Packing plants stack sacks, crates and cartons on pallets around the clock. An operator who runs its own lines, and pays for their repairs, needs a floor-mounted four-axis palletizing robot arm. It picks from a conveyor, swings, turns the load and sets it down upright on pallets standing all round it.

The hall is dusty, at 5 to 40 °C. The arm works inside a fence and must hold its load when power fails. The plant's fitters must be able to change any motor on site without dismantling the arm. A forklift moves the machine between lines.

A separate cabinet supplies 400 V drives. Grippers need air at 6 bar through a 12 mm hose, and 24 V signals, at the wrist.

We expect to build 300 a year. The maker machines, cuts gears, welds, bends sheet and paints. It buys from iron, steel and light-alloy foundries, forges, plastics moulders, extruders and drive suppliers.

| Target | Value |
|---|---|
| Payload, with gripper | 180 kg |
| Reach from the swing axis | 3.2 m |
| Height of the tool face above the floor | 0.3 to 2.1 m |
| Tool face out of level, fully loaded | 1° at most |
| Swing | full circle, 100°/s loaded |
| Turning of the gripper | 250°/s |
| Repeatability | ±0.5 mm |
| Base on the floor | within 900 × 900 mm |
| Mass, without cabinet | 1,600 kg at most |
| Tool face | ISO 9409-1-125-6-M10 |
| Safety | ISO 10218-1 |
| Selling price, without cabinet | about 38,000 euro |

The designer's answer:

## What 180 kg at 3.2 m asks

The payload weighs 180 × 9.81 = 1,766 N. At full reach it alone tilts the waist with 1,766 × 3.2 = 5.7 kN m.

I choose a lower arm of 1,240 mm and a forearm of 1,400. The shoulder stands 350 mm ahead of the waist axis and 825 above the floor; the tool hangs 245 ahead of the wrist pivot and 227 below it. With the elbow opened to 162°, the wrist is 2,608 mm from the shoulder, so the reach is 2,608 + 350 + 245 = 3,203 mm. With the lower arm upright and the forearm 22° up, the tool face stands at 825 + 1,240 + 1,400 sin 22° − 227 = 2,362 mm.

## Keeping motors and weight off the arm

| Choice | Alternative | Why it loses |
|---|---|---|
| Two parallelograms keep the tool level | A fifth motor at the wrist | It must hold 1,766 × 0.245 = 433 N m, rides at the arm's end, and adds a drive to the price |
| Forearm driven from the shoulder by crank and rod | Motor and reducer at the elbow | 70 kg × 9.81 × 1.24 m = 850 N m more on a shoulder that has little to spare |
| Spring balancer | Counterweight 0.6 m behind the shoulder | 4,260 / (9.81 × 0.6) = 724 kg, which breaks the mass limit |
| Ductile iron castings | Aluminium castings | Under half the stiffness for the same section |
| Ductile iron castings | Welded steel boxes | The same boring, plus welding and stress relief on every link; at 300 a year patterns serve the price better |

Both shoulder drives sit in the frame's cheeks on one axis. The far one turns the lower arm, the near one a 585 mm crank.

## Loops that must not fold flat

The lower loop's short sides are 505 mm, 15° above level. At 85° of forward lean, its lever is still 505 sin 20° = 173 mm.

The upper loop's sides are 350 mm, at 48°. With the forearm hanging 120° down, they are 12° from flat, with a lever of 73 mm. At 60° they would be flat there and the wrist could snap through. The payload then pulls the top rod with 433 / 0.073 = 5.9 kN, or about 7.7 kN with the wrist's own weight.

The levelling rod's shank lies behind the line of its pins, because a straight one would strike the shoulder ring at full lean.

## Torque at each axis

| Axis | Ratio | Asked | Available |
|---|---|---|---|
| Waist | 35.61 × 101/25 = 144 | about 3,600 kg m² at full reach (estimate) | 3,136 N m rated, 7,840 peak: 74°/s in 0.6 s |
| Shoulder | 162 | up to 7,300 N m, 3,500 after balancing (estimates) | 3,724 N m rated |
| Crank | 162 | payload 1,766 × 1.4 = 2,470 N m; 3,600 with the links (estimate) | 3,724 N m rated |
| Flange | 61 | a 600 × 400 mm load of 180 kg: 7.8 kg m² | 290 N m rated: 250°/s in 0.12 s |

Waist, shoulder and crank share one 5.5 kW motor, so the plant stocks one spare. At 3,000 rpm the shoulder could turn at 111°/s; I rate it at 105.

The balancer has two nested springs, 49 N/mm together. At 85° of lean they pull with 17.4 kN on a lever of 245 mm: 4,260 N m.

When power fails, each shoulder brake holds 45 × 162 = 7,290 N m, twice what is asked.

## A waist with a hole through it

The arm's lines rise through the middle, so the waist has a hollow cycloidal reducer. Its motor stands 189 mm off centre and drives it through a spur pair. The pair's 0.16 mm of backlash is divided by 35.61 and comes to 0.1 mm at 3.2 m.

Weight, lift, swing and start tilt this reducer with an estimated 19.4 kN m, of the 20.6 it allows. That holds only if the controller keeps the lift to 0.3 g beyond 2 m.

A fixed stop would take its own width out of the circle. Instead the frame's dog pushes a slider along a pin until a crush tube meets an ear, at 182° either way. The tube is meant to fold 55 mm under 65 kN, which takes 3.6 kJ. The controller therefore keeps the swing under 3 kJ: 120°/s up to 1.9 m of reach, falling to 74°/s at 3.2 m. The brief's 100°/s at full reach is 0.5 × 3,600 × 1.745² = 5.5 kJ, so the crush tube must become longer, which also takes a longer pin, ears further apart in the base, and new places there for the waist's zero mark and the inner earth terminal. The tilting moment at that speed must be worked out anew, as the reducer has only 6 % to spare.

## Pivots that stay tight

Seven eyes and the wrist pivot all use pairs of 32008 taper roller bearings; the elbow has two 32013. Shims set the preload, and the end screw's force passes by the rollers. The drive rod, levelling rod, triangle hub, elbow and wrist pivot have nipples. The eyes at the top rod's two ends are packed for life.

At full reach the drive rod's lever is 585 sin 18° = 181 mm, so it carries 3,600 / 0.181 = 20 kN. This is why the controller stops the elbow at 162°.

## Pieces

| Pieces | Material | Process and what it asks |
|---|---|---|
| Base, frame, arms, crank, rods, triangle, wrist housing | ductile iron | Sand cast, mostly with cores: 1° of draft on most walls, 3 mm on machined faces. The pivot bores of each arm, rod, crank and triangle are finished in one holding, to keep them parallel |
| Motor adapters, rod eye, balancer cover | ductile iron | Sand cast, then turned or milled |
| Balancer barrel, flange, head | S355; cast steel | Welded, then honed to 203.6 mm, since the seams draw the bore in |
| Pivot pins, stubs, elbow shaft | 42CrMo4 | Turned, tempered, ground |
| Centre gear, pinion | 42CrMo4 | Turned from tempered blanks and hobbed last, so no heat distorts the teeth |
| Collars, caps, piston, cable tube, tool flange | C45 | Turned |
| Connector plate, lids, hand covers | S235 | Laser cut and tapped |
| Zero marks | stainless 304 | Laser engraved and cut |
| Balancer springs | spring steel | Coiled, of opposite hand |

The arms are hollow: the lower arm's walls are mostly 11 and 15 mm, the forearm's 9 to 12. Motors, reducers, bearings, seals, buffers and connectors are bought. The reducers' flanges are made to order for these castings.

## Lines through the arm

Four power and four encoder cables, the gripper's hose and its cable pass an 88 mm tube. Over a metre hangs free between the clips in base and frame, to take the half turn. The wrist's bundle runs inside both arms, with slack at shoulder, elbow and wrist. Inside the arms it is clipped to hand covers, which are screwed on afterwards.

## Assembly and repair

1. Screw the waist reducer under the frame; set both on the base.
2. Sling lower arm and crank between the cheeks; push in reducers, adapters and motors.
3. Hang the drive rod, lower the forearm into its fork and fit the elbow shaft.
4. Add levelling rod, triangle and top rod, then the bench-built wrist.
5. Fit the balancer, held at its fitting length by two jack screws; pull in the harness, grease and zero.

A motor comes out with its gear after four screws and two plugs. Its brake leaves with it, so the arm is propped first. A prop that slips or is forgotten would let the arm fall on the fitter, so lower arm and crank must each get a locking pin to the frame, and their motors a plate that says to set it first; the pin's size, and how it catches the arm wherever it has stopped, have to be worked out. Zero marks then restore the motor's turn count. A changed motor's encoder also stands at another angle within its turn, which is up to 180 / 162 = 1.1° at the shoulder, so that axis is zeroed anew at its marks and its pallet places are checked.

## Check against the brief

| Target | Verdict |
|---|---|
| 180 kg | To be tested: on estimated link weights the ratings suffice, with the shoulder drive at 94 %, the crank's at 97 % and the waist's tilting moment at 94 %. Estimates are too rough for such margins, so the links' weights must first be worked out from the model |
| 3.2 m | Met: 3,203 mm |
| 0.3 to 2.1 m | Met: from floor level to 2,362 mm, though at 2.1 m the reach is about 2.65 m |
| Level within 1° | To be tested; estimated sag 0.8° with the forearm 120° down |
| Full circle | Met: ±180° |
| 100°/s loaded | **Missed at long reach**: 120°/s up to 1.9 m, 74°/s at 3.2 m |
| Gripper 250°/s | Met: 3,000 rpm × 6 / 61 = 295°/s, rated at 290 |
| ±0.5 mm | To be tested |
| 900 × 900 mm | Met: 760 × 792 mm over the sockets, without plugs |
| 1,600 kg | To be tested: estimated at 1,250 to 1,390 kg |
| Tool face | Met: six M10 on a 125 mm circle, 160 mm face, 80 mm pilot, 10 mm dowel hole |
| Gripper's air and signals | Met: outlets on the wrist, a fitting for 12 mm hose at up to 10 bar and a 12-pole socket for up to 30 V |
| 400 V from a separate cabinet | Met: all four motors are 400 V types, fed through a 690 V socket in the base |
| Load held when power fails | To be tested; by rating each shoulder brake holds 7,290 N m, twice what is asked |
| Motors changed on site | **Not yet met**: each comes out without dismantling the arm, but lower arm and crank still lack their locking pins |
| Moved by forklift | Two pockets of 136 × 89 mm in the base; balance on the forks to be tested |
| Dust, 5 to 40 °C | To be tested |
| Work around the clock | Not shown: the life of reducers and bearings, and the fatigue of castings, pins and springs, have to be worked out for the plant's cycle |
| ISO 10218-1 | To be tested: brakes, stops and the two-channel stop. The controller's limit on the swing must also be safety-rated: if it failed, 120°/s at full reach would bring 7.9 kJ to a waist stop meant for 3.6 |
| 38,000 euro | Not costed: castings, reducers and motors must be quoted before release; served by four drives, shared motors and bearings, and iron castings |

I accept these weak spots:

- Crank, shoulder and waist reducer run close to their ratings, provided that the estimated weights hold.
- A hard overrun costs a crush tube and its pin.
- A damaged cable means changing its whole bundle.
- Motor adapters and balancer cover have heavy sections that may hide voids, so their first castings are sectioned.

To the buyer: the model that follows has neither the locking pins and their plates nor the longer crush tube yet. We won't release the robot without the pins and plates. Without the longer tube, or if the tilting moment at 100°/s proves too high, we would release it only if you accept 74°/s at full reach.

design.py (build123d, millimetres) builds the pieces and their assembly, and ends with product, the parts list, where each made piece names the folder of its shop programs. Part 1 of 5:

FILE: design.py
"""Four-axis parallel-link palletizing robot, 180 kg at 3.2 m."""

import math
from collections import defaultdict, namedtuple
from functools import cache

from build123d import *


# ---- Axes and links. The arm reaches along +x; angles rise from +x toward +z.
SHOULDER_X, SHOULDER_Z = 350, 825
LOWER_ARM, FOREARM, CRANK = 1240, 1400, 585
LEAN, LIFT = 28, 20.5  # the lower arm leans back from upright, the forearm rises from level
# Both levelling loops are true parallelograms: only so does the flange stay level, and the arm reach its full lean.
REAR_LEG, REAR_ANGLE = 505, 165
TOP_LEG, TOP_ANGLE = 350, 48
FLANGE_X, FLANGE_DROP = 245, 227  # from the wrist pivot to the tool face
LINK_Y = 183  # both levelling rods run this far to the near side
BALANCER_Y, ANCHOR = 290, 247  # the balancer's plane, and its lower pin above the shoulder

# ---- Foundry and threads
DRAFT, STOCK = 1, 3  # degrees; on the faces of castings that are machined
PITCH = {3: 0.5, 4: 0.7, 5: 0.8, 6: 1, 8: 1.25, 10: 1.5, 12: 1.75, 16: 2}
TAP_DRILL = {3: 2.5, 4: 3.3, 5: 4.2, 6: 5, 8: 6.8, 10: 8.5, 12: 10.2, 16: 14}
CLEAR = {3: 3.4, 4: 4.5, 5: 5.5, 6: 6.6, 8: 9, 10: 11, 12: 13.5, 16: 17.5}
HEAD = {3: (5.5, 2.5), 4: (7, 3), 5: (8.5, 4), 6: (10, 5), 8: (13, 6), 10: (16, 8), 12: (18, 10), 16: (24, 14)}  # ISO 4762: across, key
LEAD_IN = 1
SLIP, WIDE_SLIP = 0.04, 0.16  # comes off a shaft or pilot that is pushed in by hand; off a pilot of 200 or more
TIGHT = 0.04  # interference of a bearing ring that is pressed
CORD, CORD_GROOVE, RING_GROOVE_W = 3, 2.3, 4  # O-rings, the gap that squeezes them, and the width of their grooves
SLIDING = 0.02  # comes off a journal on which an inner ring slides: g6
SHIM = 2  # a pack of shim rings, 1.4 to 2.8 thick, chosen at assembly to preload a pair of bearings by 0.04
PORT_D, PORT_DEPTH, DUCT_D, PORT_RING = 10, 10, 6, 10  # M10 x 1 for grease plugs and nipples, the duct behind it, and the O-ring where that crosses a joint
TOOLING_D = 8.5  # holes that clamp a casting to the machine's table

# ---- Pivots: two taper roller bearings 32008, back to back in each eye
EYE_R, EYE_W, EYE_CUP, EYE_GAP = 49, 64, 68, 3
EYE_BORE = EYE_CUP - TIGHT
JOURNAL_D, LAND_D, BEARING_W = 40, 50, 19
JOURNAL_FIT = JOURNAL_D - SLIDING
CLIP_T, CLIP_GROOVE, CLIP_SLOT = 2.5, 71, 2.65  # DIN 472 68 x 2.5
SEAL_W = 8
CONE_BACK = CLIP_T / 2 + BEARING_W  # from the middle of the eye
FORK_GAP = EYE_W / 2 + EYE_GAP
BOSS_W, PRONG_W = 60, 26
PIN_FLANGE_D, PIN_FLANGE_T, PIN_CIRCLE = 84, 8, 66
SPIGOT, COLLAR_FLOOR, COLLAR_PILOT = 4, 8, (26, 1.5)  # an end collar enters the cone; its pilot carries the shim, which its screw clamps to the pin's end
CROSS_HOLE = (2.5, 2.5)  # a pin's grease hole, and how far behind the cone it comes out

# ---- Rods, of I section
ROD_W, ROD_DEPTH, ROD_FLANGE, ROD_WEB, ROD_RIB, BAY_R = 56, 76, 10, 10, 16, 13
LEVEL_ROD_W, LEVEL_ROD_DEPTH, LEVEL_ROD_RIBS = 44, 56, [108 + 266 * k for k in range(5)]  # four pockets
LEVEL_ROD_SET, LEVEL_ROD_SLANT = 30, 2  # its shank lies behind the pins, to pass the shoulder ring at full lean
TOP_ROD_BENDS, TOP_ROD_RIBS = ((195, 156), (1160, 116)), (54, *[240 + 280 * k for k in range(4)], 1340)  # five pockets

# ---- Base
PLATE, PLATE_T, PLATE_CORNER, PLATE_WAIST, FOOT, FOOT_H = 760, 38, 30, 335, 190, 5
BODY_X, BODY_Y, BODY_CORNER_X, BODY_H, BASE_WALL = 314, 348, 206, 225, 14
BOX_X, BOX_Y, BOX_H = 372, 235, 255
TUNNEL_Y, TUNNEL_Z, TUNNEL_END = (195, 331), (116, 205), -170
NECK_R, NECK_H, NECK_FLOOR, NECK_HOLE = 215, 283, 246, 160
HATCH_W, HATCH_H, HATCH_Z, HATCH_X = 300, 130, 145, -376  # the connector opening behind
BOX_WALL, EARTH_INNER, EARTH_OUTER, EARTH_BOSS = 24, (-283, 155, 228), (-338, 196, 265), 24  # an earth terminal under the roof and one on it, each on a bare spot face
DRAIN_R, DRAIN_Z = 158, 236  # spent grease leaves the waist reducer's underside here, for the plug in the neck
WAIST_MARK_ANGLE = 223.5

# ---- Waist stop: the frame's dog pushes a slider along a pin, until a crush tube meets an ear at 182 degrees either way
# In an overrun that tube folds up by 55 mm under about 65 kN, which takes 3.6 kJ; tube and pin are then changed.
DOG_ANGLE, DOG_R, DOG_W = 10, (248, 294), 30
STOP_R, STOP_Z, STOP_TRAVEL, STOP_PIN_D = 270, 269, 37, 25  # the pin lies across, behind the waist
SLIDER_D, SLIDER_T, SLIDER_HUB, SLIDER_SPIGOT = 88, 24, 54, 6
CRUSH_D, CRUSH_WALL, CRUSH_L = 38, 2.5, 82
STOP_GAP = SLIDER_HUB / 2 + CRUSH_L + STOP_TRAVEL  # from the middle to each ear
EAR_T, EAR_W, TROUGH_R = 34, 52, SLIDER_D / 2 + 4

# ---- Waist drive: a hollow cycloidal reducer and a spur stage
WAIST_SEAT, WAIST_CARRIER_D, WAIST_TOP, WAIST_BOLT_CIRCLE = 278, 340, 412, 270
WAIST_CASE_D, WAIST_FLANGE_D, WAIST_FLANGE_T, WAIST_CASE_CIRCLE = 390, 460, 30, 430
WAIST_REDUCTION, MODULE, PINION_TEETH, GEAR_TEETH = 35.61, 3, 25, 101
BACKLASH = 0.08  # on each gear. Both are cut from tempered steel and get no heat afterwards; their flanks bear 590 MPa at the start-and-stop torque.
GEAR_SEAT, GEAR_Z, GEAR_W, GEAR_BORE, GEAR_CIRCLE = 418, 442, 26, 106, 170
GEAR_BEARING = (120, 150, 16)  # ball bearing 61824 C3
GEAR_BEARING_Z, GEAR_JOURNAL, GEAR_HOUSING = 474, GEAR_BEARING[0] + 0.015, GEAR_BEARING[1] + SLIP  # k5 and G7
GEAR_FLOAT, GEAR_RELIEF = 0.5, (141, 2)  # the outer ring slides in its seat, and the frame stands clear of the inner one: across, deep
WAIST_MOTOR_ANGLE = 132
TUBE_D, TUBE_BORE, TUBE_TOP, TUBE_FLANGE_D, TUBE_FLANGE_T, TUBE_CIRCLE = 100, 88, 516, 150, 10, 128
TUBE_SEAL = (120, 12)

# ---- Turning frame
SKIRT_R, SKIRT_Z, SKIRT_T, TOOTH_H, SKIRT_TEETH, STOP_DOG_Z = 297, 329, 14, 13, 24, 291
DRUM_R, DRUM_TOP, GEAR_CASE_R, DECK_Z, DECK_T = 247, 420, 243, 500, 24
TUB_FLOOR, TUB_FRONT, TUB_LIP, TUB_REAR, TUB_WALL, TUB_CORNER = 388, 337, (448, 636), -90, 18, 42
FRONT_WINDOW, WINDOW_Z = (244, 74), 535
CHEEK_Y, CHEEK_INNER, CHEEK_T, CHEEK_R = 208, 150, 32, 180
# Each cheek runs down to the floor, and under its ring it thickens to a pillar, which front wall, floor and gear case box in.
PILLAR_X, COVE, LIP_CORNER = (150, 270), 20, 30  # where it thickens; the radii at its root and at the lip
# The near flank is hollowed under its ring, along the front wall's lean, and rises again into the round corner: height, from x, to x, depth.
FLANK_HOLLOW = ((436, 40, 325, -1), (496, 52, 352, 18), (556, 75, 382, 27), (616, 100, 412, 29), (676, 135, 442, 27), (736, 190, 472, 20))
RING_FLAT, RING_FLAT_SLOPE = 171, 4  # on top of the near ring, where the level rod passes at full lean
DIP_R, DIP_SLOPE = 219, 27  # the lip dips at its near corner, where the crank's zero mark swings past
SHROUD_R, SHROUD_Y, JOINT_Y = 184, 232, 196  # the cheeks' edges are drafted both ways from the joint of mould and core
LUG_Y, LUG_R, LUG_SINK_D, LUG_SINK, NECK_Y = (196, 266), 46, 54, 18, 236
LUG_COVE = 12  # between the balancer's lug and the back of its neck
BUFFER_AT, BUFFER_ANGLE, BUFFER_Y, BUFFER_D, BUFFER_H = (478, 610.5), 50, 27, 45, 35
BACK_BUFFER_AT, BACK_BUFFER_ANGLE, BRACKET_T, LOBE_R = (57, 85, 946), 35.5, 38, 61  # a bracket on the far cheek meets the arm at 43 degrees back

# ---- Shoulder drives: solid cycloidal reducers
OUTPUT_Y, OUTPUT_D, OUTPUT_CIRCLE, OUTPUT_PILOT = 138, 210, 156, 5
CASE_D, CASE_FLANGE_D, CASE_FLANGE_T, CASE_CIRCLE, CASE_PILOT_D, CASE_END = 260, 340, 20, 292, 240, 240
OUTPUT_BOLT_SEAT, BOLT_SEAL_T, OUTPUT_DRAIN = 84.5, 1.5, (0, -84)
SHOULDER_REDUCTION = 162
ADAPTER_D, ADAPTER_T, ADAPTER_BOSS_D, MOTOR_Y, PLUG_AT = 324, 18, 268, 271, 110
STUB_SEAT, STUB_FLANGE_D, STUB_FLANGE_T, STUB_CIRCLE, STUB_D, STUB_ROOT_R = 94, 112, 14, 88, 64, 3
# One spherical roller bearing 22208 carries the crank on the stub. It takes up to 27 kN while the waist starts or stops, follows the cheeks' tilt,
# and floats between two circlips, so that only the reducer locates the crank.
ROLLER_OD, ROLLER_W, ROLLER_FLOAT, ROLLER_GROOVE, ROLLER_BOSS_R = 80, 23, 1, 83.5, 56

# ---- Servo motors: across, flat, length, flange, spigot, bolt circle, bolt, shaft, its shoulder and its end, key (wide, high, long), the shaft's thread and its depth
Servo = namedtuple("Servo", "across flat length flange spigot circle bolt shaft shoulder reach key thread")
MAIN_SERVO = Servo(190, 98, 264, 20, 114.3, 200, 12, 35, 5, 65, (10, 8, 50), (12, 28))  # it mounts as frame size 180
WRIST_SERVO = Servo(110, 66, 198, 10, 95, 130, 8, 19, 5, 40, (6, 6, 25), (6, 18))  # frame size 110
SPIGOT_H, MAIN_SERVO_RING, WRIST_SERVO_RING = 4, 108, 99  # the O-ring under a main motor's spigot, and that round the wrist motor's

# ---- Lower arm and crank. Links lie along x, with their pivots along z, toward the near side.
FOOT_R, FOOT_INNER, FOOT_OUTER = 162, 80, OUTPUT_Y + OUTPUT_PILOT
ARM_WALL, ARM_FRONT_WALL, ARM_EDGE = 11, 15, 14
FRONT_WALL_END, FRONT_COVE = 75, 50  # the front wall runs out into the foot in a cove
BACK_WALL_END, BACK_COVE = 232, 60  # so does the back wall, which thickens toward it
FORK_R, FORK_INNER, FORK_OUTER, CROTCH = 104, 101, 148, 1058
RAMP_AT, RAMP_Y = 780, 36  # from here the back wall falls toward the fork, to clear the forearm's tail
RECESSES, RECESS_D, RECESS_DEPTH = ((450, -119, 2.4), (648, -127, 2.4), (846, -145, 10)), 90, 7  # along, across, slope
CRANK_HUB_R, CRANK_INNER = 118, FORK_GAP + EYE_GAP
CRANK_WEB, CRANK_THROAT = 36, 100  # the web between its pockets, and the radius under its pin's boss
ARM_COVER_AT, TAIL_BUFFER_AT, TAIL_BUFFER_Y = (540, 90), (665, 87), 45  # on the back wall: a hand cover, and the buffers that meet the tail's prongs with the elbow just over 162 degrees open

# ---- Elbow: taper roller bearings 32013 on a shaft, which a tie screw draws into a stub in each prong
ELBOW_SHAFT, ELBOW_CUP, ELBOW_BEARING_W, ELBOW_LAND = 65, 100, 23, 80
ELBOW_JOURNAL, ELBOW_BORE = ELBOW_SHAFT - SLIDING, ELBOW_CUP - TIGHT
SHAFT_SOCKET, TIE_SINK_D, ELBOW_TIE_SEAT, WRIST_TIE_SEAT, ELBOW_TUBE_R = 35, 26, 138, 112, 64
ELBOW_HALF, ELBOW_CONE, ELBOW_SEAT_END, ELBOW_SEAL_W = 96, 82, 48, 10
ELBOW_GROOVE = 102.2  # snap ring SB 100, as thick as the circlips
ELBOW_FLANGE_D, ELBOW_FLANGE_T, ELBOW_CIRCLE = 190, 12, 160
HUB_PIN_D, HUB_PIN_T, HUB_PIN_CIRCLE, HUB_PIN_PILOT = 128, 24, 113, (60, 4)  # the flange of the triangle's pin, on the near stub

# ---- Forearm, triangle and wrist
FOREARM_WALL, HUB_R, ELBOW_HUB_R, NOSE_R, NOSE_HALF, NOSE_CONE = 9, 104, 68, 62, 58, 47
FOREARM_COVER_AT, FOREARM_WINDOW, FOREARM_SLOPE = (330, 140, -95), (1020, 54, 140, 50), -7  # for the harness, in the far flank
TRIANGLE_Y = LINK_Y + FORK_GAP + BOSS_W / 2
TRIANGLE_HUB_R, CAP_D, CAP_H, CAP_CIRCLE = 55, 100, 14, 85
WRIST_R, WRIST_WALL, WRIST_BOTTOM, WRIST_DECK, HAND_PAD_R = 122, 11, -134, -96, 78
WRIST_BOSS_R, WRIST_INNER, WRIST_OUTER = 60, 84, 128
WRIST_FLANGE_D, WRIST_FLANGE_T, WRIST_CIRCLE = 106, 10, 86
WRIST_BUTTRESS, WRIST_SILL = 94, (16, -90)  # inside, a buttress under each boss and a sill between them brace the fork
HAND_CASE_D, HAND_CASE_T, HAND_PILOT_D, HAND_PILOT_H, HAND_CIRCLE = 190, 33, 156, 14, 174  # cycloidal reducer
HAND_OUTPUT_D, HAND_OUTPUT_Z, HAND_OUTPUT_CIRCLE, HAND_REDUCTION = 130, -182, 104, 61
TOOL_D, TOOL_CIRCLE, TOOL_PILOT, TOOL_H, TOOL_RIM_T = 160, 125, 80, 50, 11  # ISO 9409-1-125-6-M10

# ---- Balancer. Its stations count from the lower pin, as it stands.
BARREL_D, BARREL_WALL, BLOCK, BLOCK_D = 222.25, 9.525, 232, 264  # cylinder tube, welded into two end blocks
HONED = 0.2  # comes off its wall after welding, which draws the bore in under the seams
BARREL_BORE = BARREL_D - 2 * (BARREL_WALL - HONED)
COVER_AT, COVER_T, BARREL_FLANGE, BARREL_HEAD, BARREL_END, COVER_CIRCLE = 122, 28, 212, 822, 910, 242
TUBE_SEAT_D, BARREL_TOP, BLOCK_TAPER, WELD_LAND, HEAD_T, JACK_AT = BARREL_D + 0.4, 868, 22, 4.5, 16, 80
JACK_SPOT = (22, 2)  # the spot face under each jack screw: across, deep
BALL_OD, BALL_W, BALL_RING_W, BALL_EYE_R, BALL_EYE_W = 62, 28, 22, 46, 40  # spherical plain bearing GE40
EYE_CAP_D, EYE_CAP_T, EYE_CAP_CIRCLE = 90, 5, 77
EYE_FOOT, EYE_FOOT_T, EYE_BOLTS = 100, 12, (36, 66)
PULL_ROD_D, ROD_FLANGE_D, ROD_FLANGE_T, PISTON_AT, PISTON_T, GUIDE_BAND = 38.1, 94, 30, 804, 22, (15, 1.5)
OUTER_SEAT, INNER_SEAT, GUIDE_END, BUSH_D, BUSH_L, WIPER = 158, 235, 255, 47.6, 50.8, (50.8, 8)
# Two springs of opposite hand, 49 N/mm together: 5.1 kN upright, 17.4 kN at full lean. Neither is over 5.2 diameters long, so neither can buckle.
OUTER_SPRING, INNER_SPRING = (194, 20, 11, 797), (144, 16, 15, 665)  # outside, wire, active coils, free length

# ---- Connector plate and battery board
PANEL_W, PANEL_H, PANEL_T, GASKET_T, GASKET_SQUEEZED = 350, 180, 6.35, 2, 1.6
LID_W, LID_H, LID_RIM = 136, 126, 18  # the battery lid
BOARD_W, BOARD_H, BOARD_T, STANDOFF_H = 90, 80, 1.6, 10

# ---- Zero marks. Each axis has a pair, whose lines meet with the lower arm upright, the forearm level, and waist and flange as drawn.
# They give the motor's turn after a flat cell or a repair; the encoder gives the angle within that turn.
MARK, WRIST_MARK = (40, 20, 3.04), (30, 64)  # long, wide, thick; the wrist's hangs down to the flange: wide, high
MARK_R, MARK_Y, MARK_GAP, ARM_MARK_ANGLE = CHEEK_R + 10, CHEEK_INNER + 9, 2, 180  # at the shoulder; the lower arm's pair stands behind the far ring
MARK_ANGLE, INDEX_W, INDEX_T, INDEX_H = -12, 24, 31, 19.05  # where the wrist's mark stands, and the notched block on the flange that meets it

# ---- Harness: the lines of each bundle, and the clip that takes it
Lead = namedtuple("Lead", "d across aside")
MAIN_LEADS = (Lead(14, -4.5, 0), Lead(8, 7.5, 0))  # power and encoder cable
WRIST_LEADS = (Lead(10, -5.5, 0), Lead(7, -0.5, 8.2), Lead(12, 6.2, 0), Lead(7, -0.5, -8.2))  # the same, and the gripper's air hose and cable
MAIN_CLIP, BAND_W, BAND_T, BAND_REACH = 25, 15, 2, 10  # the wrist's bundle fills this clip; a main motor's cables have one each, of their own size
HAND_HOLE, HAND_COVER_D, HAND_COVER_CIRCLE, SPACER_H = 110, 150, 130, 25  # inside the arms a clip stands on a cover, and is closed before that goes on
LANE_R, LANES = 27, {"wrist": (325, 348, 298, 275), "near": (202.5, 240), "far": (67.5, 22.5), "waist": (157.5, 112.5)}  # where each line rises in the waist tube
BASE_CLIP_AT, BASE_CLIP_STEP = (-215, 10, 190), 50
OUTLET_AT, OUTLET_L, OUTLET_LEG, OUTLET_T = 150, 90, 50.8, 6.35  # the angle on the wrist's far wall at which the gripper is plugged in
AIR_THREAD, TOOL_THREAD, FEED_PITCH = 20, 16, 1.5


def polar(radius, angle):
    return Vector(radius * math.cos(math.radians(angle)), radius * math.sin(math.radians(angle)))


def upright(radius, angle):
    """A step in the arm's plane."""
    return Vector(polar(radius, angle).X, 0, polar(radius, angle).Y)


ARM_ANGLE = 90 + LEAN
SHOULDER = Vector(SHOULDER_X, 0, SHOULDER_Z)
ELBOW = SHOULDER + upright(LOWER_ARM, ARM_ANGLE)
WRIST = ELBOW + upright(FOREARM, LIFT)
CRANK_PIN, TAIL_PIN = SHOULDER - upright(CRANK, LIFT), ELBOW - upright(CRANK, LIFT)
HORN_PIN, REAR_PIN = SHOULDER + upright(REAR_LEG, REAR_ANGLE), ELBOW + upright(REAR_LEG, REAR_ANGLE)
TOP_PIN, EAR_PIN = ELBOW + upright(TOP_LEG, TOP_ANGLE), WRIST + upright(TOP_LEG, TOP_ANGLE)
ANCHOR_PIN = SHOULDER + Vector(0, 0, ANCHOR)
BALANCER_L = (ELBOW - ANCHOR_PIN).length
BALANCER_ANGLE = math.degrees(math.atan2(ELBOW.Z - ANCHOR_PIN.Z, ELBOW.X - ANCHOR_PIN.X))
WAIST_MOTOR = polar(MODULE * (PINION_TEETH + GEAR_TEETH) / 2, WAIST_MOTOR_ANGLE)
TOOL_POINT = WRIST + Vector(FLANGE_X, 0, -FLANGE_DROP)
X, Y, Z = Vector(1, 0, 0), Vector(0, 1, 0), Vector(0, 0, 1)


# ======================================================================== features

Round = namedtuple("Round", "x y r")
Holes = namedtuple("Holes", "plane points d depth tap through pitch ream", defaults=(False, False, None, False))
LOW = (Align.CENTER, Align.CENTER, Align.MIN)
ALONG_X = Location((0, 0, 0), (0, 90, 0))


def outline(*corners):
    """A sketch, anticlockwise: (x, y) is a corner, (x, y, r) a rounded one, and a Round a circle that the edge wraps."""
    spots = [(Vector(*c[:2]), c.r if isinstance(c, Round) else 0) for c in corners]
    legs = []
    for (a, ra), (b, rb) in zip(spots, spots[1:] + spots[:1]):
        out = (b - a).normalized().rotate(Axis.Z, math.degrees(math.asin((ra - rb) / (b - a).length)) - 90)
        legs.append((a + out * ra, b + out * rb))
    with BuildSketch() as sketch:
        with BuildLine():
            for (start, end), (onward, _) in zip(legs, legs[1:] + legs[:1]):
                Line(start, end)
                if (onward - end).length > 0.001:
                    TangentArc(end, onward, tangent=end - start)
        make_face()
        for corner in corners:
            if len(corner) == 3 and not isinstance(corner, Round):
                fillet(sketch.vertices().sort_by_distance(corner[:2])[0], corner[2])
    return sketch.sketch


def disc(radius, x=0, y=0):
    with BuildSketch() as sketch:
        with Locations((x, y)):
            Circle(radius)
    return sketch.sketch


def panel(x0, x1, y0, y1, radius=0):
    return outline(*[(x, y, radius) if radius else (x, y) for x, y in ((x0, y0), (x1, y0), (x1, y1), (x0, y1))])


def both_sides(*half):
    """The corners of an outline that is symmetric about x, from those of its upper half, left to right."""
    return [(c[0], -c[1], *c[2:]) for c in half] + list(half[::-1])


def drafted(sketch, low, high, parting=0, edge=0, taper=DRAFT):
    """A cast body from low to high, narrowing both ways from the parting, its end edges rounded."""
    with BuildPart() as body:
        for way, end in ((1, high), (-1, low)):
            if end != parting:
                with BuildPart(mode=Mode.PRIVATE) as half:
                    extrude(sketch, abs(end - parting), taper=taper)
                    if edge:
                        fillet(half.faces().sort_by(Axis.Z)[-1].edges(), edge)
                add((half.part if way > 0 else half.part.mirror(Plane.XY)).moved(Location((0, 0, parting))))
    return body.part


def drafted_across(sketch, low, high, parting=0, edge=0, taper=DRAFT):
    """The same from a side view; its levels count toward the near side."""
    return drafted(sketch, *sorted((low, high)), parting, edge, taper).moved(Plane.XZ.location)


def prism(sketch, plane, start, end, edge=0):
    """A straight body between two offsets from a plane."""
    with BuildPart() as body:
        extrude(plane.offset(start) * sketch, end - start)
        if edge:
            ends = body.faces().sort_by(Axis(plane.origin, plane.z_dir))
            fillet(ends[0].edges() + ends[-1].edges(), edge)
    return body.part


def turned(section):
    """A body of revolution about z from the corners of its half section, (radius, z) or (radius, z, rounding)."""
    with BuildPart() as body:
        revolve(Plane.XZ * outline(*section), Axis.Z)
    return body.part


def stepped(*steps, inside=False, lead=LEAD_IN):
    """One wall of a turned piece, upward, from (diameter, from, to) for each step; every corner that stands out is chamfered."""
    way, wall = (1 if inside else -1), []
    for k, (d, start, end) in enumerate(steps):
        for z, up, other in ((start, 1, k - 1), (end, -1, k + 1)):
            drop = way * (steps[other][0] - d) / 2 if 0 <= other < len(steps) else lead * 2
            size = min(lead, drop / 2) if d else 0
            wall += [(d / 2 + way * size, z), (d / 2, z + up * size)][::up] if size > 0 else [(d / 2, z)]
    return wall


def ring_section(outside, inside=None):
    return outside + (inside[::-1] if inside else [(0, outside[-1][1]), (0, outside[0][1])])


def face_at(origin, out, x_dir=X):
    """A face of a piece, with z pointing out of the metal."""
    return Plane(origin=origin, x_dir=x_dir, z_dir=out)


def circle_of(diameter, count, start=0):
    return [tuple(polar(diameter / 2, start + 360 * k / count))[:2] for k in range(count)]


def bore(face, d, depth, both=False, lead=LEAD_IN):
    """The room of a bored seat under a face, with a lead-in at its mouth, or at both."""
    far = [(d / 2, lead - depth), (d / 2 + lead + 1, -depth - 1), (0, -depth - 1)] if both else [(d / 2, -depth), (0, -depth)]
    return turned([(0, 1), (d / 2 + lead + 1, 1), (d / 2, -lead), *far]).moved(face.location)


def groove(face, d, width, below):
    return turned(ring_section([(d / 2, -below - width / 2), (d / 2, -below + width / 2)])).moved(face.location)


def ring_groove(bore_d, face):
    """For an O-ring in a flat face."""
    inner, outer = ((bore_d + CORD + way * RING_GROOVE_W) / 2 for way in (-1, 1))
    return turned([(inner, -CORD_GROOVE), (outer, -CORD_GROOVE), (outer, 1), (inner, 1)]).moved(face.location)


def core_size(holes):
    return (holes.d - holes.pitch if holes.pitch else TAP_DRILL[holes.d]) if holes.tap else holes.d - 0.5 * holes.ream


def drill_depth(holes):
    """A blind thread is drilled three pitches deeper."""
    return holes.depth + (3 * (holes.pitch or PITCH[holes.d]) if holes.tap and not holes.through else 0)


def drilled(*groups):
    """The rooms of groups of holes; a blind hole ends in the drill's point."""
    rooms = []
    for holes in groups:
        r, core, deep = holes.d / 2, core_size(holes) / 2, drill_depth(holes)
        if holes.through:
            end = [(r, -deep - 0.5), (0, -deep - 0.5)]
        else:
            end = [(r, -holes.depth), *[(core, -holes.depth)] * (core < r), *[(core, -deep)] * holes.tap, (0, -deep - core * math.tan(math.radians(31)))]
        room = turned([(0, 0.5), (r, 0.5), *end])
        rooms += [room.moved(holes.plane.location * Location(point)) for point in holes.points]
    return rooms


def eye_bore(x, y, middle=0):
    """The seat of a pair of bearings, with the groove of the circlip between their cups."""
    face = face_at((x, y, middle + EYE_W / 2), Z)
    return [bore(face, EYE_BORE, EYE_W, both=True), groove(face, CLIP_GROOVE, CLIP_SLOT, EYE_W / 2)]


def pin_screws(face):
    return Holes(face, circle_of(PIN_CIRCLE, 4, 45), 6, 14, tap=True)


def tooling(top, thick, *points):
    return Holes(face_at((0, 0, top), Z), points, TOOLING_D, thick, through=True)


def clip_screw(at, out, along):
    return Holes(face_at(at, out, along), [(0, 0)], 6, 12, tap=True)


def cover_screws(face):
    return Holes(face, circle_of(HAND_COVER_CIRCLE, 4, 45), 6, 16, tap=True, through=True)


def port(face, at=(0, 0)):
    return Holes(face, [at], PORT_D, PORT_DEPTH, tap=True, pitch=1)


def duct(face, long, at=(0, 0)):
    return Holes(face, [at], DUCT_D, long, through=True)


def pocket(sketch, level, side, depth):
    """A cast pocket, with draft and a rounded floor, in a face at that level that looks up (side 1) or down."""
    room = drafted(sketch, 0, depth + 1, edge=6, taper=4)
    return (room.mirror(Plane.XY) if side > 0 else room).moved(Location((0, 0, level + side)))


def ribbed(shape, ribs, wide=ROD_W):
    """A rod of I section: a pocket on each side from each rib to the next."""
    bays = []
    for start, end in zip(ribs, ribs[1:]):
        with BuildSketch() as bay:
            add(shape)
            offset(amount=-ROD_FLANGE - BAY_R)
            add(panel(start + ROD_RIB / 2 + BAY_R, end - ROD_RIB / 2 - BAY_R, -300, 300), mode=Mode.INTERSECT)
            offset(amount=BAY_R)
        bays.append(bay.sketch)
    with BuildPart() as rod:
        add(drafted(shape, -wide / 2, wide / 2, edge=3))
        for side in (1, -1):
            add([pocket(bay, side * wide / 2, side, (wide - ROD_WEB) / 2) for bay in bays], mode=Mode.SUBTRACT)
    return rod.part


def cove(x, z, radius, y0, y1):
    """Fills the corner between a floor at z and a wall that begins at x, from y0 to y1."""
    far = radius + 5
    return prism(outline((x - far, z - 5), (x + 10, z - 5), (x + 10, z + far), (x, z + far), (x, z, radius), (x - far, z)), Plane.XZ, -y1, -y0)


def boss(x, y, radius, low, high, parting=0):
    return drafted(disc(radius, x, y), low, high, parting)


def sculpted(side, plan, edge):
    """A box link: its side view, drafted from the middle, trimmed to its plan, with all long edges rounded."""
    with BuildPart() as link:
        add(drafted(side, -160, 160))
        add(prism(plan, Plane.XZ, -400, 400), mode=Mode.INTERSECT)
        if edge:
            flanks = [f for f in link.faces() if abs(f.normal_at().Z) > 0.5]
            fillet([e for f in flanks for e in f.edges() if sum(e in g.edges() for g in flanks) == 1], edge)
    return link.part


# ======================================================================== castings
# Each has its outside (with stock on the machined faces, for the foundry), its cored rooms, and its holes.

MARK_HOLES, WRIST_MARK_HOLES = [(-12, 0), (12, 0)], [(-8, 0), (8, 0)]


def mark_screws(face, points=MARK_HOLES):
    """The face's x lies along the way that the axis turns, and the mark's line across it."""
    return Holes(face, points, 4, 10, tap=True)


def waist_mark_face(radius):
    return face_at(polar(radius, WAIST_MARK_ANGLE) + Z * (SKIRT_Z + SKIRT_T), Z, polar(1, WAIST_MARK_ANGLE + 90))


# ---- Base
def at_corners(a, b):
    return [(i * x, j * y) for i in (1, -1) for j in (1, -1) for x, y in ((a, b), (b, a))]


DRAIN_FACE = face_at((NECK_R + 3, 0, DRAIN_Z), X, Y)
STOP_FACE = face_at(polar(STOP_R, DOG_ANGLE + 180) + Z * STOP_Z, polar(1, DOG_ANGLE - 90), polar(1, DOG_ANGLE + 180))  # its z runs along the pin
STOP_PLAN, STOP_PIN_END = Location(polar(STOP_R, DOG_ANGLE + 180), DOG_ANGLE - 90), STOP_GAP + EAR_T
EARTHS = {"inner earth": face_at(EARTH_INNER, -Z, -X), "outer earth": face_at(EARTH_OUTER, Z)}
BASE_CLIPS = {bundle: clip_screw(Vector(BASE_CLIP_AT) + Y * k * BASE_CLIP_STEP, -Z, X) for k, bundle in enumerate(LANES)}
BASE_HOLES = {
    "floor bolts": Holes(face_at((0, 0, PLATE_T), Z), at_corners(347, 262), 18, PLATE_T, through=True),
    "floor dowels": Holes(face_at((0, 0, PLATE_T), Z), circle_of(808, 4, 45), 22, PLATE_T, through=True),
    "corners": Holes(face_at((0, 0, PLATE_T), Z), at_corners(347, 318), TOOLING_D, PLATE_T, through=True),
    "tooling": Holes(face_at((0, 0, WAIST_SEAT), Z), circle_of(310, 12, 15), TOOLING_D, WAIST_SEAT - NECK_FLOOR, through=True),
    "carrier bolts": Holes(face_at((0, 0, WAIST_SEAT), Z), circle_of(WAIST_BOLT_CIRCLE, 12, 0), CLEAR[16], WAIST_SEAT - NECK_FLOOR, through=True),
    "panel screws": Holes(face_at((HATCH_X, 0, HATCH_Z), -X, -Y), [(x, y) for x in (-110, 0, 110) for y in (-78, 78)], 6, 14, tap=True),
    **{name: Holes(face, [(0, 0)], 8, 13, tap=True) for name, face in EARTHS.items()},
    "drain": Holes(face_at((0, 0, WAIST_SEAT), Z), [(DRAIN_R, 0)], DUCT_D, WAIST_SEAT - DRAIN_Z + 3),
    "drain duct": Holes(DRAIN_FACE, [(0, 0)], DUCT_D, DRAIN_FACE.origin.X - DRAIN_R),
    "grease outlet": port(DRAIN_FACE),
    "mark": mark_screws(waist_mark_face(SKIRT_R + 1 + MARK_GAP + MARK[1] / 2)),
    **{name: Holes(face_at(STOP_FACE.origin + way * (STOP_PIN_END + 20), way, Z), [(0, 0)], STOP_PIN_D, EAR_T + 20, through=True, ream=True)
       for name, way in (("near ear", STOP_FACE.z_dir), ("far ear", -STOP_FACE.z_dir))},
    "set screw": Holes(face_at(STOP_FACE.from_local_coords((EAR_W / 2, 0, EAR_T / 2 - STOP_PIN_END)), STOP_FACE.x_dir, Z), [(0, 0)], 8, (EAR_W - STOP_PIN_D) / 2 + 1, tap=True, through=True),
    **{bundle + " clip": holes for bundle, holes in BASE_CLIPS.items()},
}
SPOT_D, SPOT_Z = 28, NECK_FLOOR + 2


def base_plan(inset=0):
    with BuildSketch() as plan:
        with BuildLine():
            x, y = BODY_CORNER_X - inset * 0.6, BODY_Y - inset
            for way in (1, -1):
                ThreePointArc((way * x, -way * y), (way * (BODY_X - inset), 0), (way * x, way * y))
                Line((way * x, way * y), (-way * x, way * y))
        make_face()
        fillet(plan.vertices(), 10)
    return plan.sketch


def stop_ears():
    low = BODY_H - 5
    return [drafted(panel(*sorted((side * (STOP_GAP - 5), side * (STOP_PIN_END + 1))), -EAR_W / 2, EAR_W / 2, 4), low, STOP_DOG_Z - 3, low, edge=2).moved(STOP_PLAN) for side in (1, -1)]


def stop_trough():
    """Its ends are the ears' faces."""
    top = STOP_DOG_Z + 5
    half = STOP_GAP + (top - STOP_Z + CRUSH_D / 2) * math.tan(math.radians(DRAFT))
    return drafted(panel(-half, half, -TROUGH_R - 1, TROUGH_R + 1, 8), STOP_Z - TROUGH_R, top, top, edge=4).moved(STOP_PLAN)


@cache
def base_outside(stock=0):
    half, cut = PLATE / 2, PLATE / 2 - PLATE_CORNER
    front = [(cut, -half), (half, -cut), (half, -FOOT - 8, 20), (PLATE_WAIST, -FOOT + 20, 20)]
    front += [(c[0], -c[1], *c[2:]) for c in front[::-1]]
    with BuildPart() as base:
        add(drafted(outline(*front, (-cut, half), (-half, cut), (-half, -cut), (-cut, -half)), FOOT_H, PLATE_T, FOOT_H))
        add(drafted(base_plan(), FOOT_H, BODY_H, FOOT_H, edge=10))
        add(drafted(panel(-BOX_X, -60, -BOX_Y, BOX_Y, 18), FOOT_H, BOX_H, FOOT_H, edge=10))
        fillet([e for w in base.faces().filter_by(Plane.XY).filter_by_position(Axis.Z, PLATE_T - 1, PLATE_T + 1)[0].inner_wires() for e in w.edges()], 6)
        add(turned([(0, BODY_H - 9), (NECK_R + 16, BODY_H - 9), (NECK_R + 16, BODY_H), (NECK_R, BODY_H, 15), (NECK_R - 1, NECK_H, 4), (0, NECK_H)]))
        post = BODY_H - 5 - SKIRT_Z - SKIRT_T
        add(drafted(panel(-21, 21, -22, 8, 5), post, 0, post, edge=2).moved(BASE_HOLES["mark"].plane.location))
        add(stop_ears())
        add(stop_trough(), mode=Mode.SUBTRACT)
        # a pocket in front of the neck, for the spent grease
        add(drafted(panel(NECK_R + 1, 400, -66, 66, 28), 165, BODY_H + 20, BODY_H + 20, edge=12, taper=2), mode=Mode.SUBTRACT)
        add(prism(disc(11), DRAIN_FACE, -13, 0))
        add(prism(panel(-PANEL_W / 2 - 2, PANEL_W / 2 + 2, HATCH_Z - PANEL_H / 2 - 2, HATCH_Z + PANEL_H / 2 + 2, 10), Plane.YZ, HATCH_X, -BOX_X + 12))
        add(drafted(disc(EARTH_BOSS / 2), -14, stock, -14).moved(EARTHS["outer earth"].location))
        for i in (1, -1):
            for j in (1, -1):
                foot = outline((FOOT, FOOT), (half - 2, FOOT + 10), (half - 2, cut - 1), (cut - 1, half - 2), (FOOT, half - 2))
                add(drafted(foot, -stock, FOOT_H, FOOT_H).rotate(Axis.Z, {(1, 1): 0, (-1, 1): 90, (-1, -1): 180, (1, -1): 270}[i, j]))
        add(prism(disc(WAIST_CARRIER_D / 2 - (stock or 1)), Plane.XY, WAIST_SEAT + stock, NECK_H + 1), mode=Mode.SUBTRACT)
    return base.part


def base_tunnels():
    """The fork pockets."""
    return [prism(panel(*sorted(side * y for y in TUNNEL_Y), *TUNNEL_Z, 5), Plane.YZ, TUNNEL_END, BODY_X + 10) for side in (1, -1)]


@cache
def base_room(stock=0):
    with BuildPart() as room:
        add(prism(base_plan(BASE_WALL + 4), Plane.XY, -40, BODY_H - BASE_WALL, edge=8))
        add(prism(panel(BOX_WALL - BOX_X, -80, BASE_WALL + 4 - BOX_Y, BOX_Y - BASE_WALL - 4, 12), Plane.XY, -40, BOX_H - BASE_WALL, edge=8))
        add(prism(disc(NECK_R - 19), Plane.XY, 150, NECK_FLOOR, edge=8))
        for side in (1, -1):
            add(prism(panel(*sorted((side * (TUNNEL_Y[0] - 11), side * 400)), TUNNEL_Z[0] - 11, 260, 12), Plane.YZ, TUNNEL_END - 11, 400), mode=Mode.SUBTRACT)
        add(prism(panel(NECK_R - 16, 400, -80, 80, 30), Plane.XY, 151, 260), mode=Mode.SUBTRACT)
        add(prism(panel(DRAIN_R - 8, NECK_R, -12, 12, 6), Plane.XY, DRAIN_Z - 11, 260), mode=Mode.SUBTRACT)
        add([prism(disc(10), holes.plane, -70, 0) for holes in BASE_CLIPS.values()], mode=Mode.SUBTRACT)
        add(prism(disc(EARTH_BOSS / 2), EARTHS["inner earth"], -30, stock), mode=Mode.SUBTRACT)
        add(prism(panel(-STOP_PIN_END, STOP_PIN_END, -TROUGH_R - 20, TROUGH_R + BASE_WALL, 14), Plane.XY, STOP_Z - TROUGH_R - BASE_WALL, 280, edge=8).moved(STOP_PLAN), mode=Mode.SUBTRACT)
        add(prism(disc(NECK_HOLE / 2), Plane.XY, NECK_FLOOR - 10, NECK_H + 30))
        add(prism(panel(-HATCH_W / 2, HATCH_W / 2, HATCH_Z - HATCH_H / 2, HATCH_Z + HATCH_H / 2, 12), Plane.YZ, HATCH_X - 20, -BOX_X + 40))
    return room.part


@cache
def make_base():
    with BuildPart() as base:
        add(base_outside())
        add([base_room(), *base_tunnels()], mode=Mode.SUBTRACT)
        add(bore(face_at((0, 0, NECK_H), Z), WAIST_CARRIER_D, NECK_H - WAIST_SEAT), mode=Mode.SUBTRACT)
        add([prism(disc(SPOT_D / 2, *at), Plane.XY, NECK_FLOOR - 1, SPOT_Z) for at in BASE_HOLES["carrier bolts"].points], mode=Mode.SUBTRACT)
        add(drilled(*BASE_HOLES.values()), mode=Mode.SUBTRACT)
    return base.part


# ---- Turning frame. Plane.XZ looks at the near side, so that offsets from it are distances toward the viewer.
def cheek_face(side):
    return face_at(SHOULDER + Y * side * CHEEK_Y, Y * side)


HORN_FACE = face_at(HORN_PIN - Y * (LINK_Y + EYE_W / 2), -Y)
LUG_FACE = face_at(ANCHOR_PIN + Y * LUG_Y[1], Y)
BUFFER_FACE = face_at((BUFFER_AT[0], 0, BUFFER_AT[1]), upright(1, BUFFER_ANGLE), Y)
BACK_BUFFER_FACE = face_at(BACK_BUFFER_AT, upright(1, BACK_BUFFER_ANGLE), Y)
RING_MARK_FACES = [face_at(SHOULDER + upright(MARK_R, angle) + Y * side * MARK_Y, upright(1, angle), upright(1, angle + 90)) for side, angle in ((-1, 0), (1, ARM_MARK_ANGLE))]
MOTOR_PAD = face_at(WAIST_MOTOR + Z * (GEAR_Z + MAIN_SERVO.reach), Z, -X)
PAD_HALF, PAD_T, PINION_WAY, SPIGOT_DEPTH, SEAL_TOP = 97, 33, 87, SPIGOT_H + CORD_GROOVE, DECK_Z + 6
FLANGE_SEAT_D, PILOT_L = CASE_FLANGE_D + 6, 25  # behind a reducer's pilot the bore is cored wider
WALL_Y = CHEEK_Y - 3  # the rings stand proud of the side walls
INNER_Y = WALL_Y - CHEEK_T
CLAMP_LUGS, CLAMP_LUG_R, CLAMP_LUG_T = ((-130, DECK_Z + 17, -1), (272, TUB_FLOOR - 12, 1)), 12, 24  # on the deck and under the floor: x, z, the way to the root
FRAME_HOLES = {
    "case screws": Holes(face_at((0, 0, SKIRT_Z), -Z), circle_of(WAIST_CASE_CIRCLE, 24, 7.5), 12, 28, tap=True),
    "motor screws": Holes(MOTOR_PAD, circle_of(MAIN_SERVO.circle, 4, 45), 12, 18, tap=True),
    "near ring": Holes(cheek_face(-1), circle_of(CASE_CIRCLE, 16), 12, 30, tap=True),
    "far ring": Holes(cheek_face(1), circle_of(CASE_CIRCLE, 16), 12, 30, tap=True),
    "near clip": clip_screw((42, -INNER_Y, 690), Y, -Z),
    "far clip": clip_screw((95, INNER_Y, 665), -Y, Z),
    "waist clip": clip_screw((48, INNER_Y, 602), -Y, Z),
    "deck clip": clip_screw((185, 0, DECK_Z + 6), Z, X),
    "buffers": Holes(BUFFER_FACE, [(-BUFFER_Y, 0), (BUFFER_Y, 0)], 8, 14, tap=True),
    "back buffers": Holes(BACK_BUFFER_FACE, [(0, -BUFFER_Y), (0, BUFFER_Y)], 8, 14, tap=True),
    "crank mark": mark_screws(RING_MARK_FACES[0]),
    "arm mark": mark_screws(RING_MARK_FACES[1]),
    "waist mark": mark_screws(waist_mark_face(SKIRT_R + 1 - MARK[1] / 2)),
    "grease inlet": Holes(face_at((-DRUM_R - 3, 0, 404), -X, Y), [(0, 0)], 10, 24, tap=True, through=True, pitch=1),
    "vent": Holes(face_at((110, 110, DECK_Z - 3), Z), [(0, 0)], 10, DECK_T - 3, tap=True, through=True, pitch=1),
    "skirt tooling": Holes(face_at((0, 0, SKIRT_Z + SKIRT_T), Z), [tuple(polar(259, a))[:2] for a in (70, 80, 90, 165, 180, 195, 210)], TOOLING_D, SKIRT_T, through=True),
    "drains": Holes(face_at((0, 0, TUB_FLOOR), -Z), [(290, -110), (290, 110)], TOOLING_D, TUB_WALL + 4, through=True),
    "lug tooling": Holes(face_at((0, -CLAMP_LUG_T / 2, 0), -Y), [lug[:2] for lug in CLAMP_LUGS], TOOLING_D, CLAMP_LUG_T, through=True),
    "far tooling": Holes(face_at((0, WALL_Y, 0), Y), [(x, -z) for x, z in ((150, 755), (100, 866), (85, 990), (180, 985), (220, 985))], TOOLING_D, WALL_Y - CHEEK_INNER, through=True),
}
FRAME_LEGS = {name: Holes(face, points, 18, 1) for name, face, points in (  # where the legs that the casting stands on in the machine are drilled away
    ("waist", face_at((0, 0, SKIRT_Z), -Z), circle_of(436, 3, 180)),
    ("near", cheek_face(-1), [tuple(polar(158, angle))[:2] for angle in (-11, 124)]),
    ("far", face_at((0, WALL_Y, 0), Y), [(330, -600), (66, -590), (130, -950)]),
    ("horn", face_at(HORN_PIN + Vector(0, -JOINT_Y, EYE_R), Z), [(0, 0)]),
    ("ring", face_at(SHOULDER + Vector(0, -JOINT_Y, RING_FLAT + 1), Z), [(0, 0)]))}
GEAR_SHOULDER = GEAR_BEARING_Z + GEAR_BEARING[2] + GEAR_FLOAT

FRAME_SEATS = [  # from below: mouth, diameter, depth
    (SKIRT_Z, WAIST_CASE_D, PILOT_L), (GEAR_BEARING_Z - 2, GEAR_HOUSING, GEAR_SHOULDER - GEAR_BEARING_Z + 2),
    (GEAR_SHOULDER + GEAR_RELIEF[1], TUBE_SEAL[0], SEAL_TOP - GEAR_SHOULDER)]


def tub_front(z, inset=0):
    """A point of the front wall, which leans forward."""
    lean = (TUB_LIP[0] - TUB_FRONT) / (TUB_LIP[1] - DRUM_TOP)
    return TUB_FRONT + (z - DRUM_TOP) * lean - inset * math.hypot(1, lean), z


def tub():
    """The block that carries both cheeks. Its round front corners run up into the rings."""
    top = SHOULDER_Z - 80
    side = outline((-120, TUB_FLOOR), (TUB_FRONT, TUB_FLOOR), (TUB_FRONT, DRUM_TOP), tub_front(top), (PILLAR_X[0] + 60, top), (60, DECK_Z - 10), (-120, DECK_Z - 10))
    with BuildPart() as block:
        add(drafted_across(side, -WALL_Y, WALL_Y))
        fillet([e for e in block.edges() if e.center().X > TUB_FRONT - 10 and abs(e.center().Y) > WALL_Y - 1 and e.center().Z < top - 10], TUB_CORNER)
    return block.part


@cache
def tub_room():
    """Between the cheeks, down to the deck and in front of the gear case to the floor."""
    floor, lip = TUB_FLOOR + TUB_WALL + 2, TUB_LIP[1]
    plan = outline(*both_sides((-400, INNER_Y), (PILLAR_X[0], INNER_Y, 200), (PILLAR_X[1], CHEEK_INNER, 200), (800, CHEEK_INNER)))
    with BuildPart() as well:
        add([prism(plan, Plane.XY, WINDOW_Z, 1200), drafted(plan, floor, WINDOW_Z, WINDOW_Z)])
        add(prism(outline((-500, floor - 1), tub_front(floor - 1, TUB_WALL + 3), tub_front(1210, TUB_WALL + 3), (-500, 1210)), Plane.XZ, -300, 300), mode=Mode.INTERSECT)
        add(drafted(outline((-500, -GEAR_CASE_R - 2), Round(0, 0, GEAR_CASE_R + 2), (-500, GEAR_CASE_R + 2)), floor - 2, DECK_Z - 3, floor - 2, edge=8), mode=Mode.SUBTRACT)
        corner = lambda e: abs(e.center().Y) > CHEEK_INNER - 5 and -399 < e.center().X and e.center().Z < 1199
        sides = [f for f in well.faces() if abs(f.normal_at().Y) > 0.9 and abs(f.center().Y) > CHEEK_INNER - 5]
        fillet([e for e in well.edges() if corner(e) and sum(e in f.edges() for f in sides) == 1], COVE)
    mouth = prism(panel(-CHEEK_INNER, CHEEK_INNER, lip, 1200, LIP_CORNER), Plane.YZ, SHOULDER_X, 800)
    dip = prism(panel(0.5 - CHEEK_INNER, -CHEEK_INNER / 2, -DIP_R, -100, LIP_CORNER), face_at(SHOULDER, upright(1, DIP_SLOPE), Y), -60, 60)
    return [well.part, mouth, dip]


@cache
def flank_hollow():
    """Its edges run out just above the wall's face."""
    edge, sections = -WALL_Y - 1, []
    for z, start, end, depth in FLANK_HOLLOW:
        with BuildSketch(Plane.XY.offset(z)) as section:
            with BuildLine():
                Spline((start, edge), (start + 0.65 * (end - start), depth - WALL_Y), (end, edge), tangents=(X, X))
                Polyline((end, edge), (end, edge - 20), (start, edge - 20), (start, edge))
            make_face()
        sections.append(section.sketch)
    with BuildPart() as hollow:
        loft(sections)
    return hollow.part


def front_window():
    wide, high = FRONT_WINDOW
    return drafted(panel(-high / 2, high / 2, -wide / 2, wide / 2, high / 2 - 3), 0, 130, 0).moved(Location((SHOULDER_X, 0, WINDOW_Z)) * ALONG_X)


def lug_neck():
    """It carries the balancer's pull, and runs out in one cove into the far ring and in another into the lug."""
    side = outline((SHOULDER_X - 80, SHOULDER_Z + 160), (SHOULDER_X + 80, SHOULDER_Z + 160), (SHOULDER_X + 30, SHOULDER_Z + 195, 25), Round(ANCHOR_PIN.X, ANCHOR_PIN.Z, LUG_R - 2), (SHOULDER_X - 30, SHOULDER_Z + 195, 25))
    round_ring = [(SHROUD_R - 1, CHEEK_INNER), (2 * SHROUD_R, CHEEK_INNER), (2 * SHROUD_R, JOINT_Y), (SHROUD_R - 1, JOINT_Y, COVE)]
    round_lug = [(LUG_R - 2, NECK_Y, LUG_COVE), (3 * LUG_R, NECK_Y), (3 * LUG_R, LUG_Y[1]), (LUG_R - 2, LUG_Y[1])]
    with BuildPart() as neck:
        add(drafted_across(side, -NECK_Y - LUG_COVE, COVE - JOINT_Y, -JOINT_Y))
        for centre, section in ((SHOULDER, round_ring), (ANCHOR_PIN, round_lug)):
            add(turned(section).moved(face_at(centre, Y).location), mode=Mode.SUBTRACT)
    return neck.part


@cache
def frame_outside(stock=0):
    ring, horn, lug = (SHOULDER_X, SHOULDER_Z), (HORN_PIN.X, HORN_PIN.Z), (ANCHOR_PIN.X, ANCHOR_PIN.Z)
    bracket, root = BACK_BUFFER_FACE.offset(-4).origin, [(300, DECK_Z - 20), (300, TUB_LIP[1])]
    near = outline((TUB_REAR, DECK_Z - 20), *root, Round(*ring, RING_FLAT - 3), (-56, 926, 30), Round(*horn, EYE_R - 4), (TUB_REAR, 810, 120))
    far = outline((-20, DECK_Z - 20), *root, Round(*ring, CHEEK_R - 6), Round(bracket.X, bracket.Z, LOBE_R), (150, 800, 50), (20, 616, 100))
    with BuildPart() as frame:
        # tub and cheeks
        add(tub())
        for side, shape in ((1, near), (-1, far)):
            add(drafted_across(shape, side * (CHEEK_INNER - 5), side * WALL_Y, side * JOINT_Y, edge=4))
        add([*tub_room(), front_window()], mode=Mode.SUBTRACT)
        add(drafted_across(panel(-5, 168, 735, 877, 18), CHEEK_INNER, WALL_Y + 1, JOINT_Y, taper=-DRAFT), mode=Mode.SUBTRACT)
        # skirt, drum and gear case
        add(turned([(0, SKIRT_Z), (SKIRT_R, SKIRT_Z), (SKIRT_R, SKIRT_Z + SKIRT_T, 3), (DRUM_R + 1, SKIRT_Z + SKIRT_T, 6), (DRUM_R, DRUM_TOP, 2), (0, DRUM_TOP)]))
        add(split(turned([(0, DRUM_TOP - 5), (GEAR_CASE_R + 1, DRUM_TOP - 5), (GEAR_CASE_R, DECK_Z - 3, 8), (0, DECK_Z - 3)]), Plane.XZ.offset(WALL_Y), Keep.BOTTOM, mode=Mode.PRIVATE))
        add(flank_hollow(), mode=Mode.SUBTRACT)
        with BuildSketch(Plane.XY.offset(SKIRT_Z)):
            with PolarLocations(SKIRT_R - 14, SKIRT_TEETH, 7.5):
                Rectangle(26, 41)
        extrude(amount=-TOOTH_H, taper=DRAFT)
        add(prism(disc(WAIST_FLANGE_D / 2 + 4), Plane.XY, SKIRT_Z - stock, SKIRT_Z + 5))
        for shape, low in ((panel(*DOG_R, -DOG_W / 2, DOG_W / 2, 3), STOP_DOG_Z), (panel(DOG_R[0] - 10, DOG_R[0] + 28, -2 * DOG_W, 2 * DOG_W, 8), SKIRT_Z - TOOTH_H)):  # the stop's dog and its root
            add(drafted(shape, low, SKIRT_Z + 2, SKIRT_Z + 2).rotate(Axis.Z, DOG_ANGLE))
        add(prism(outline(Round(0, 0, 12), (14, 66), (-14, 66)), FRAME_HOLES["grease inlet"].plane, -8, 0))
        add(drafted(panel(-PAD_HALF, PAD_HALF, -PAD_HALF, PAD_HALF, 20), -PAD_T, stock, DECK_Z - 10 - MOTOR_PAD.origin.Z).moved(MOTOR_PAD.location))
        add(drafted(disc(82), DECK_Z - 10, SEAL_TOP, DECK_Z - 10, taper=10))
        add(drafted(panel(-15, 15, -13, 35, 6), -12, 0, -12).moved(FRAME_HOLES["deck clip"].plane.location))
        for x, z, way in CLAMP_LUGS:
            foot = [(x + way * along, z + way * 24) for along in (32, -32)]
            add(drafted_across(outline(Round(x, z, CLAMP_LUG_R), *foot), -CLAMP_LUG_T / 2, CLAMP_LUG_T / 2))
        # rings, lug and horn
        flat = panel(-CHEEK_R, CHEEK_R, RING_FLAT, 2 * CHEEK_R).moved(Location(ring, RING_FLAT_SLOPE))
        add(drafted_across(disc(CHEEK_R, *ring) - flat, CHEEK_INNER, CHEEK_Y + stock, JOINT_Y))
        shroud = [(CHEEK_R - 16, CHEEK_INNER), (CHEEK_R - 14, CHEEK_INNER + 12, 10), (SHROUD_R - 0.5, CHEEK_INNER + 20, 6), (SHROUD_R, JOINT_Y), (SHROUD_R - 1, SHROUD_Y, 3)]
        add(turned([(0, CHEEK_INNER), *shroud, (0, SHROUD_Y)]).moved(face_at(SHOULDER, Y).location))
        add(lug_neck())
        add(drafted_across(disc(LUG_R, *lug), -LUG_Y[1] - stock, -LUG_Y[0], -LUG_Y[0]))
        add(drafted_across(disc(FLANGE_SEAT_D / 2 + 3, *ring), -NECK_Y - 1, -CHEEK_Y - STOCK, -NECK_Y - 1, taper=2), mode=Mode.SUBTRACT)
        add(drafted_across(disc(EYE_R, *horn), LINK_Y - EYE_W / 2 - stock, LINK_Y + EYE_W / 2 + stock, JOINT_Y))
        for side, face in zip((-1, 1), RING_MARK_FACES):
            add(prism(panel(-28, 28, *sorted(side * face.y_dir.Y * y for y in (-7, 25)), 3), face, -32, 0))
        # the ledge and the bracket that carry the buffers
        ledge = outline((-172, -4, 12), (-92, -4, 8), (-78, -34, 16), (78, -34, 16), (92, -4, 8), (172, -4, 12), (172, 64), (-172, 64))
        add(prism(ledge, BUFFER_FACE, -28, 0, edge=4) - tub_room())
        reach = JOINT_Y - BACK_BUFFER_AT[1]
        add(prism(outline((-25, -50, 12), (reach, -51), (reach, 51), (-25, 50, 12)), BACK_BUFFER_FACE, -BRACKET_T, 0, edge=4))
    return frame.part


@cache
def frame_rooms():
    """The reducer's and the gears' room, and the cored bores."""
    bearing_r, seal_r = GEAR_BEARING[1] / 2 - STOCK, TUBE_SEAL[0] / 2 - STOCK
    case_r, roof, shoulder = WAIST_CASE_D / 2 - STOCK, DECK_Z - DECK_T, GEAR_SHOULDER - STOCK
    with BuildPart() as gear_room:
        add(turned([
            (0, 250), (case_r - 2, 250), (case_r, SKIRT_Z + PILOT_L - 7), (WAIST_CASE_D / 2 + 3, SKIRT_Z + PILOT_L - 1), (WAIST_CASE_D / 2 + 4, 378), (DRUM_R - 20, 398), (GEAR_CASE_R - 13, 425),
            (GEAR_CASE_R - 10, roof - 10), (GEAR_CASE_R - 20, roof), (90, roof), (86, GEAR_BEARING_Z - 2), (bearing_r, GEAR_BEARING_Z - 2), (bearing_r - 0.5, shoulder), (seal_r, shoulder), (seal_r - 1, WINDOW_Z), (0, WINDOW_Z)]))
        add(prism(outline((-300, -300), (300, -300), (300, 40 - WALL_Y), (60, 15 - WALL_Y), (-300, 15 - WALL_Y)), Plane.XY, WAIST_TOP, WINDOW_Z), mode=Mode.SUBTRACT)  # the near side wall
        add(prism(panel(-300, 300, -300, -WAIST_CASE_D / 2 - 6), Plane.XY, 400, WINDOW_Z), mode=Mode.SUBTRACT)
        add(drafted(disc(PINION_WAY / 2, WAIST_MOTOR.X, WAIST_MOTOR.Y), GEAR_Z, WINDOW_Z, roof, taper=0.5))
    return [gear_room.part, *[drafted(disc(CASE_D / 2 + 3), CHEEK_INNER - CHEEK_Y - 1, 1 - PILOT_L, CHEEK_INNER - CHEEK_Y - 1).moved(cheek_face(side).location) for side in (1, -1)]]


@cache
def make_turning_frame():
    with BuildPart() as frame:
        add(frame_outside())
        add(frame_rooms(), mode=Mode.SUBTRACT)
        add([bore(face_at((0, 0, z), -Z), d, depth) for z, d, depth in FRAME_SEATS], mode=Mode.SUBTRACT)
        add(prism(disc(GEAR_RELIEF[0] / 2), Plane.XY.offset(GEAR_SHOULDER), -1, GEAR_RELIEF[1]), mode=Mode.SUBTRACT)
        add(bore(MOTOR_PAD, MAIN_SERVO.spigot, SPIGOT_DEPTH), mode=Mode.SUBTRACT)
        for side in (1, -1):
            add(bore(cheek_face(side), CASE_D, PILOT_L), mode=Mode.SUBTRACT)
        add(prism(disc(FLANGE_SEAT_D / 2), cheek_face(1), 0, STOCK + 1), mode=Mode.SUBTRACT)
        add(bore(HORN_FACE, EYE_BORE, EYE_W, both=True), mode=Mode.SUBTRACT)
        add(groove(HORN_FACE, CLIP_GROOVE, CLIP_SLOT, EYE_W / 2), mode=Mode.SUBTRACT)
        add(bore(LUG_FACE, JOURNAL_D, LUG_Y[1] - LUG_Y[0]), mode=Mode.SUBTRACT)
        add(prism(disc(LUG_SINK_D / 2), LUG_FACE, LUG_Y[0] - LUG_Y[1] - 1, LUG_Y[0] - LUG_Y[1] + LUG_SINK), mode=Mode.SUBTRACT)
        add(drilled(*FRAME_HOLES.values(), *FRAME_LEGS.values()), mode=Mode.SUBTRACT)
    return frame.part


# ---- Lower arm: x from the shoulder to the elbow, +y its back
LINK_MARK_Z = MARK_Y - MARK[1] - MARK_GAP
ARM_MARK_FACE = face_at(polar(MARK_R, ARM_MARK_ANGLE - 90) - Z * LINK_MARK_Z, polar(1, ARM_MARK_ANGLE - 90), polar(1, ARM_MARK_ANGLE))
ARM_DRAIN = face_at((OUTPUT_DRAIN[0], -OUTPUT_DRAIN[1], -STUB_SEAT - 3), Z)
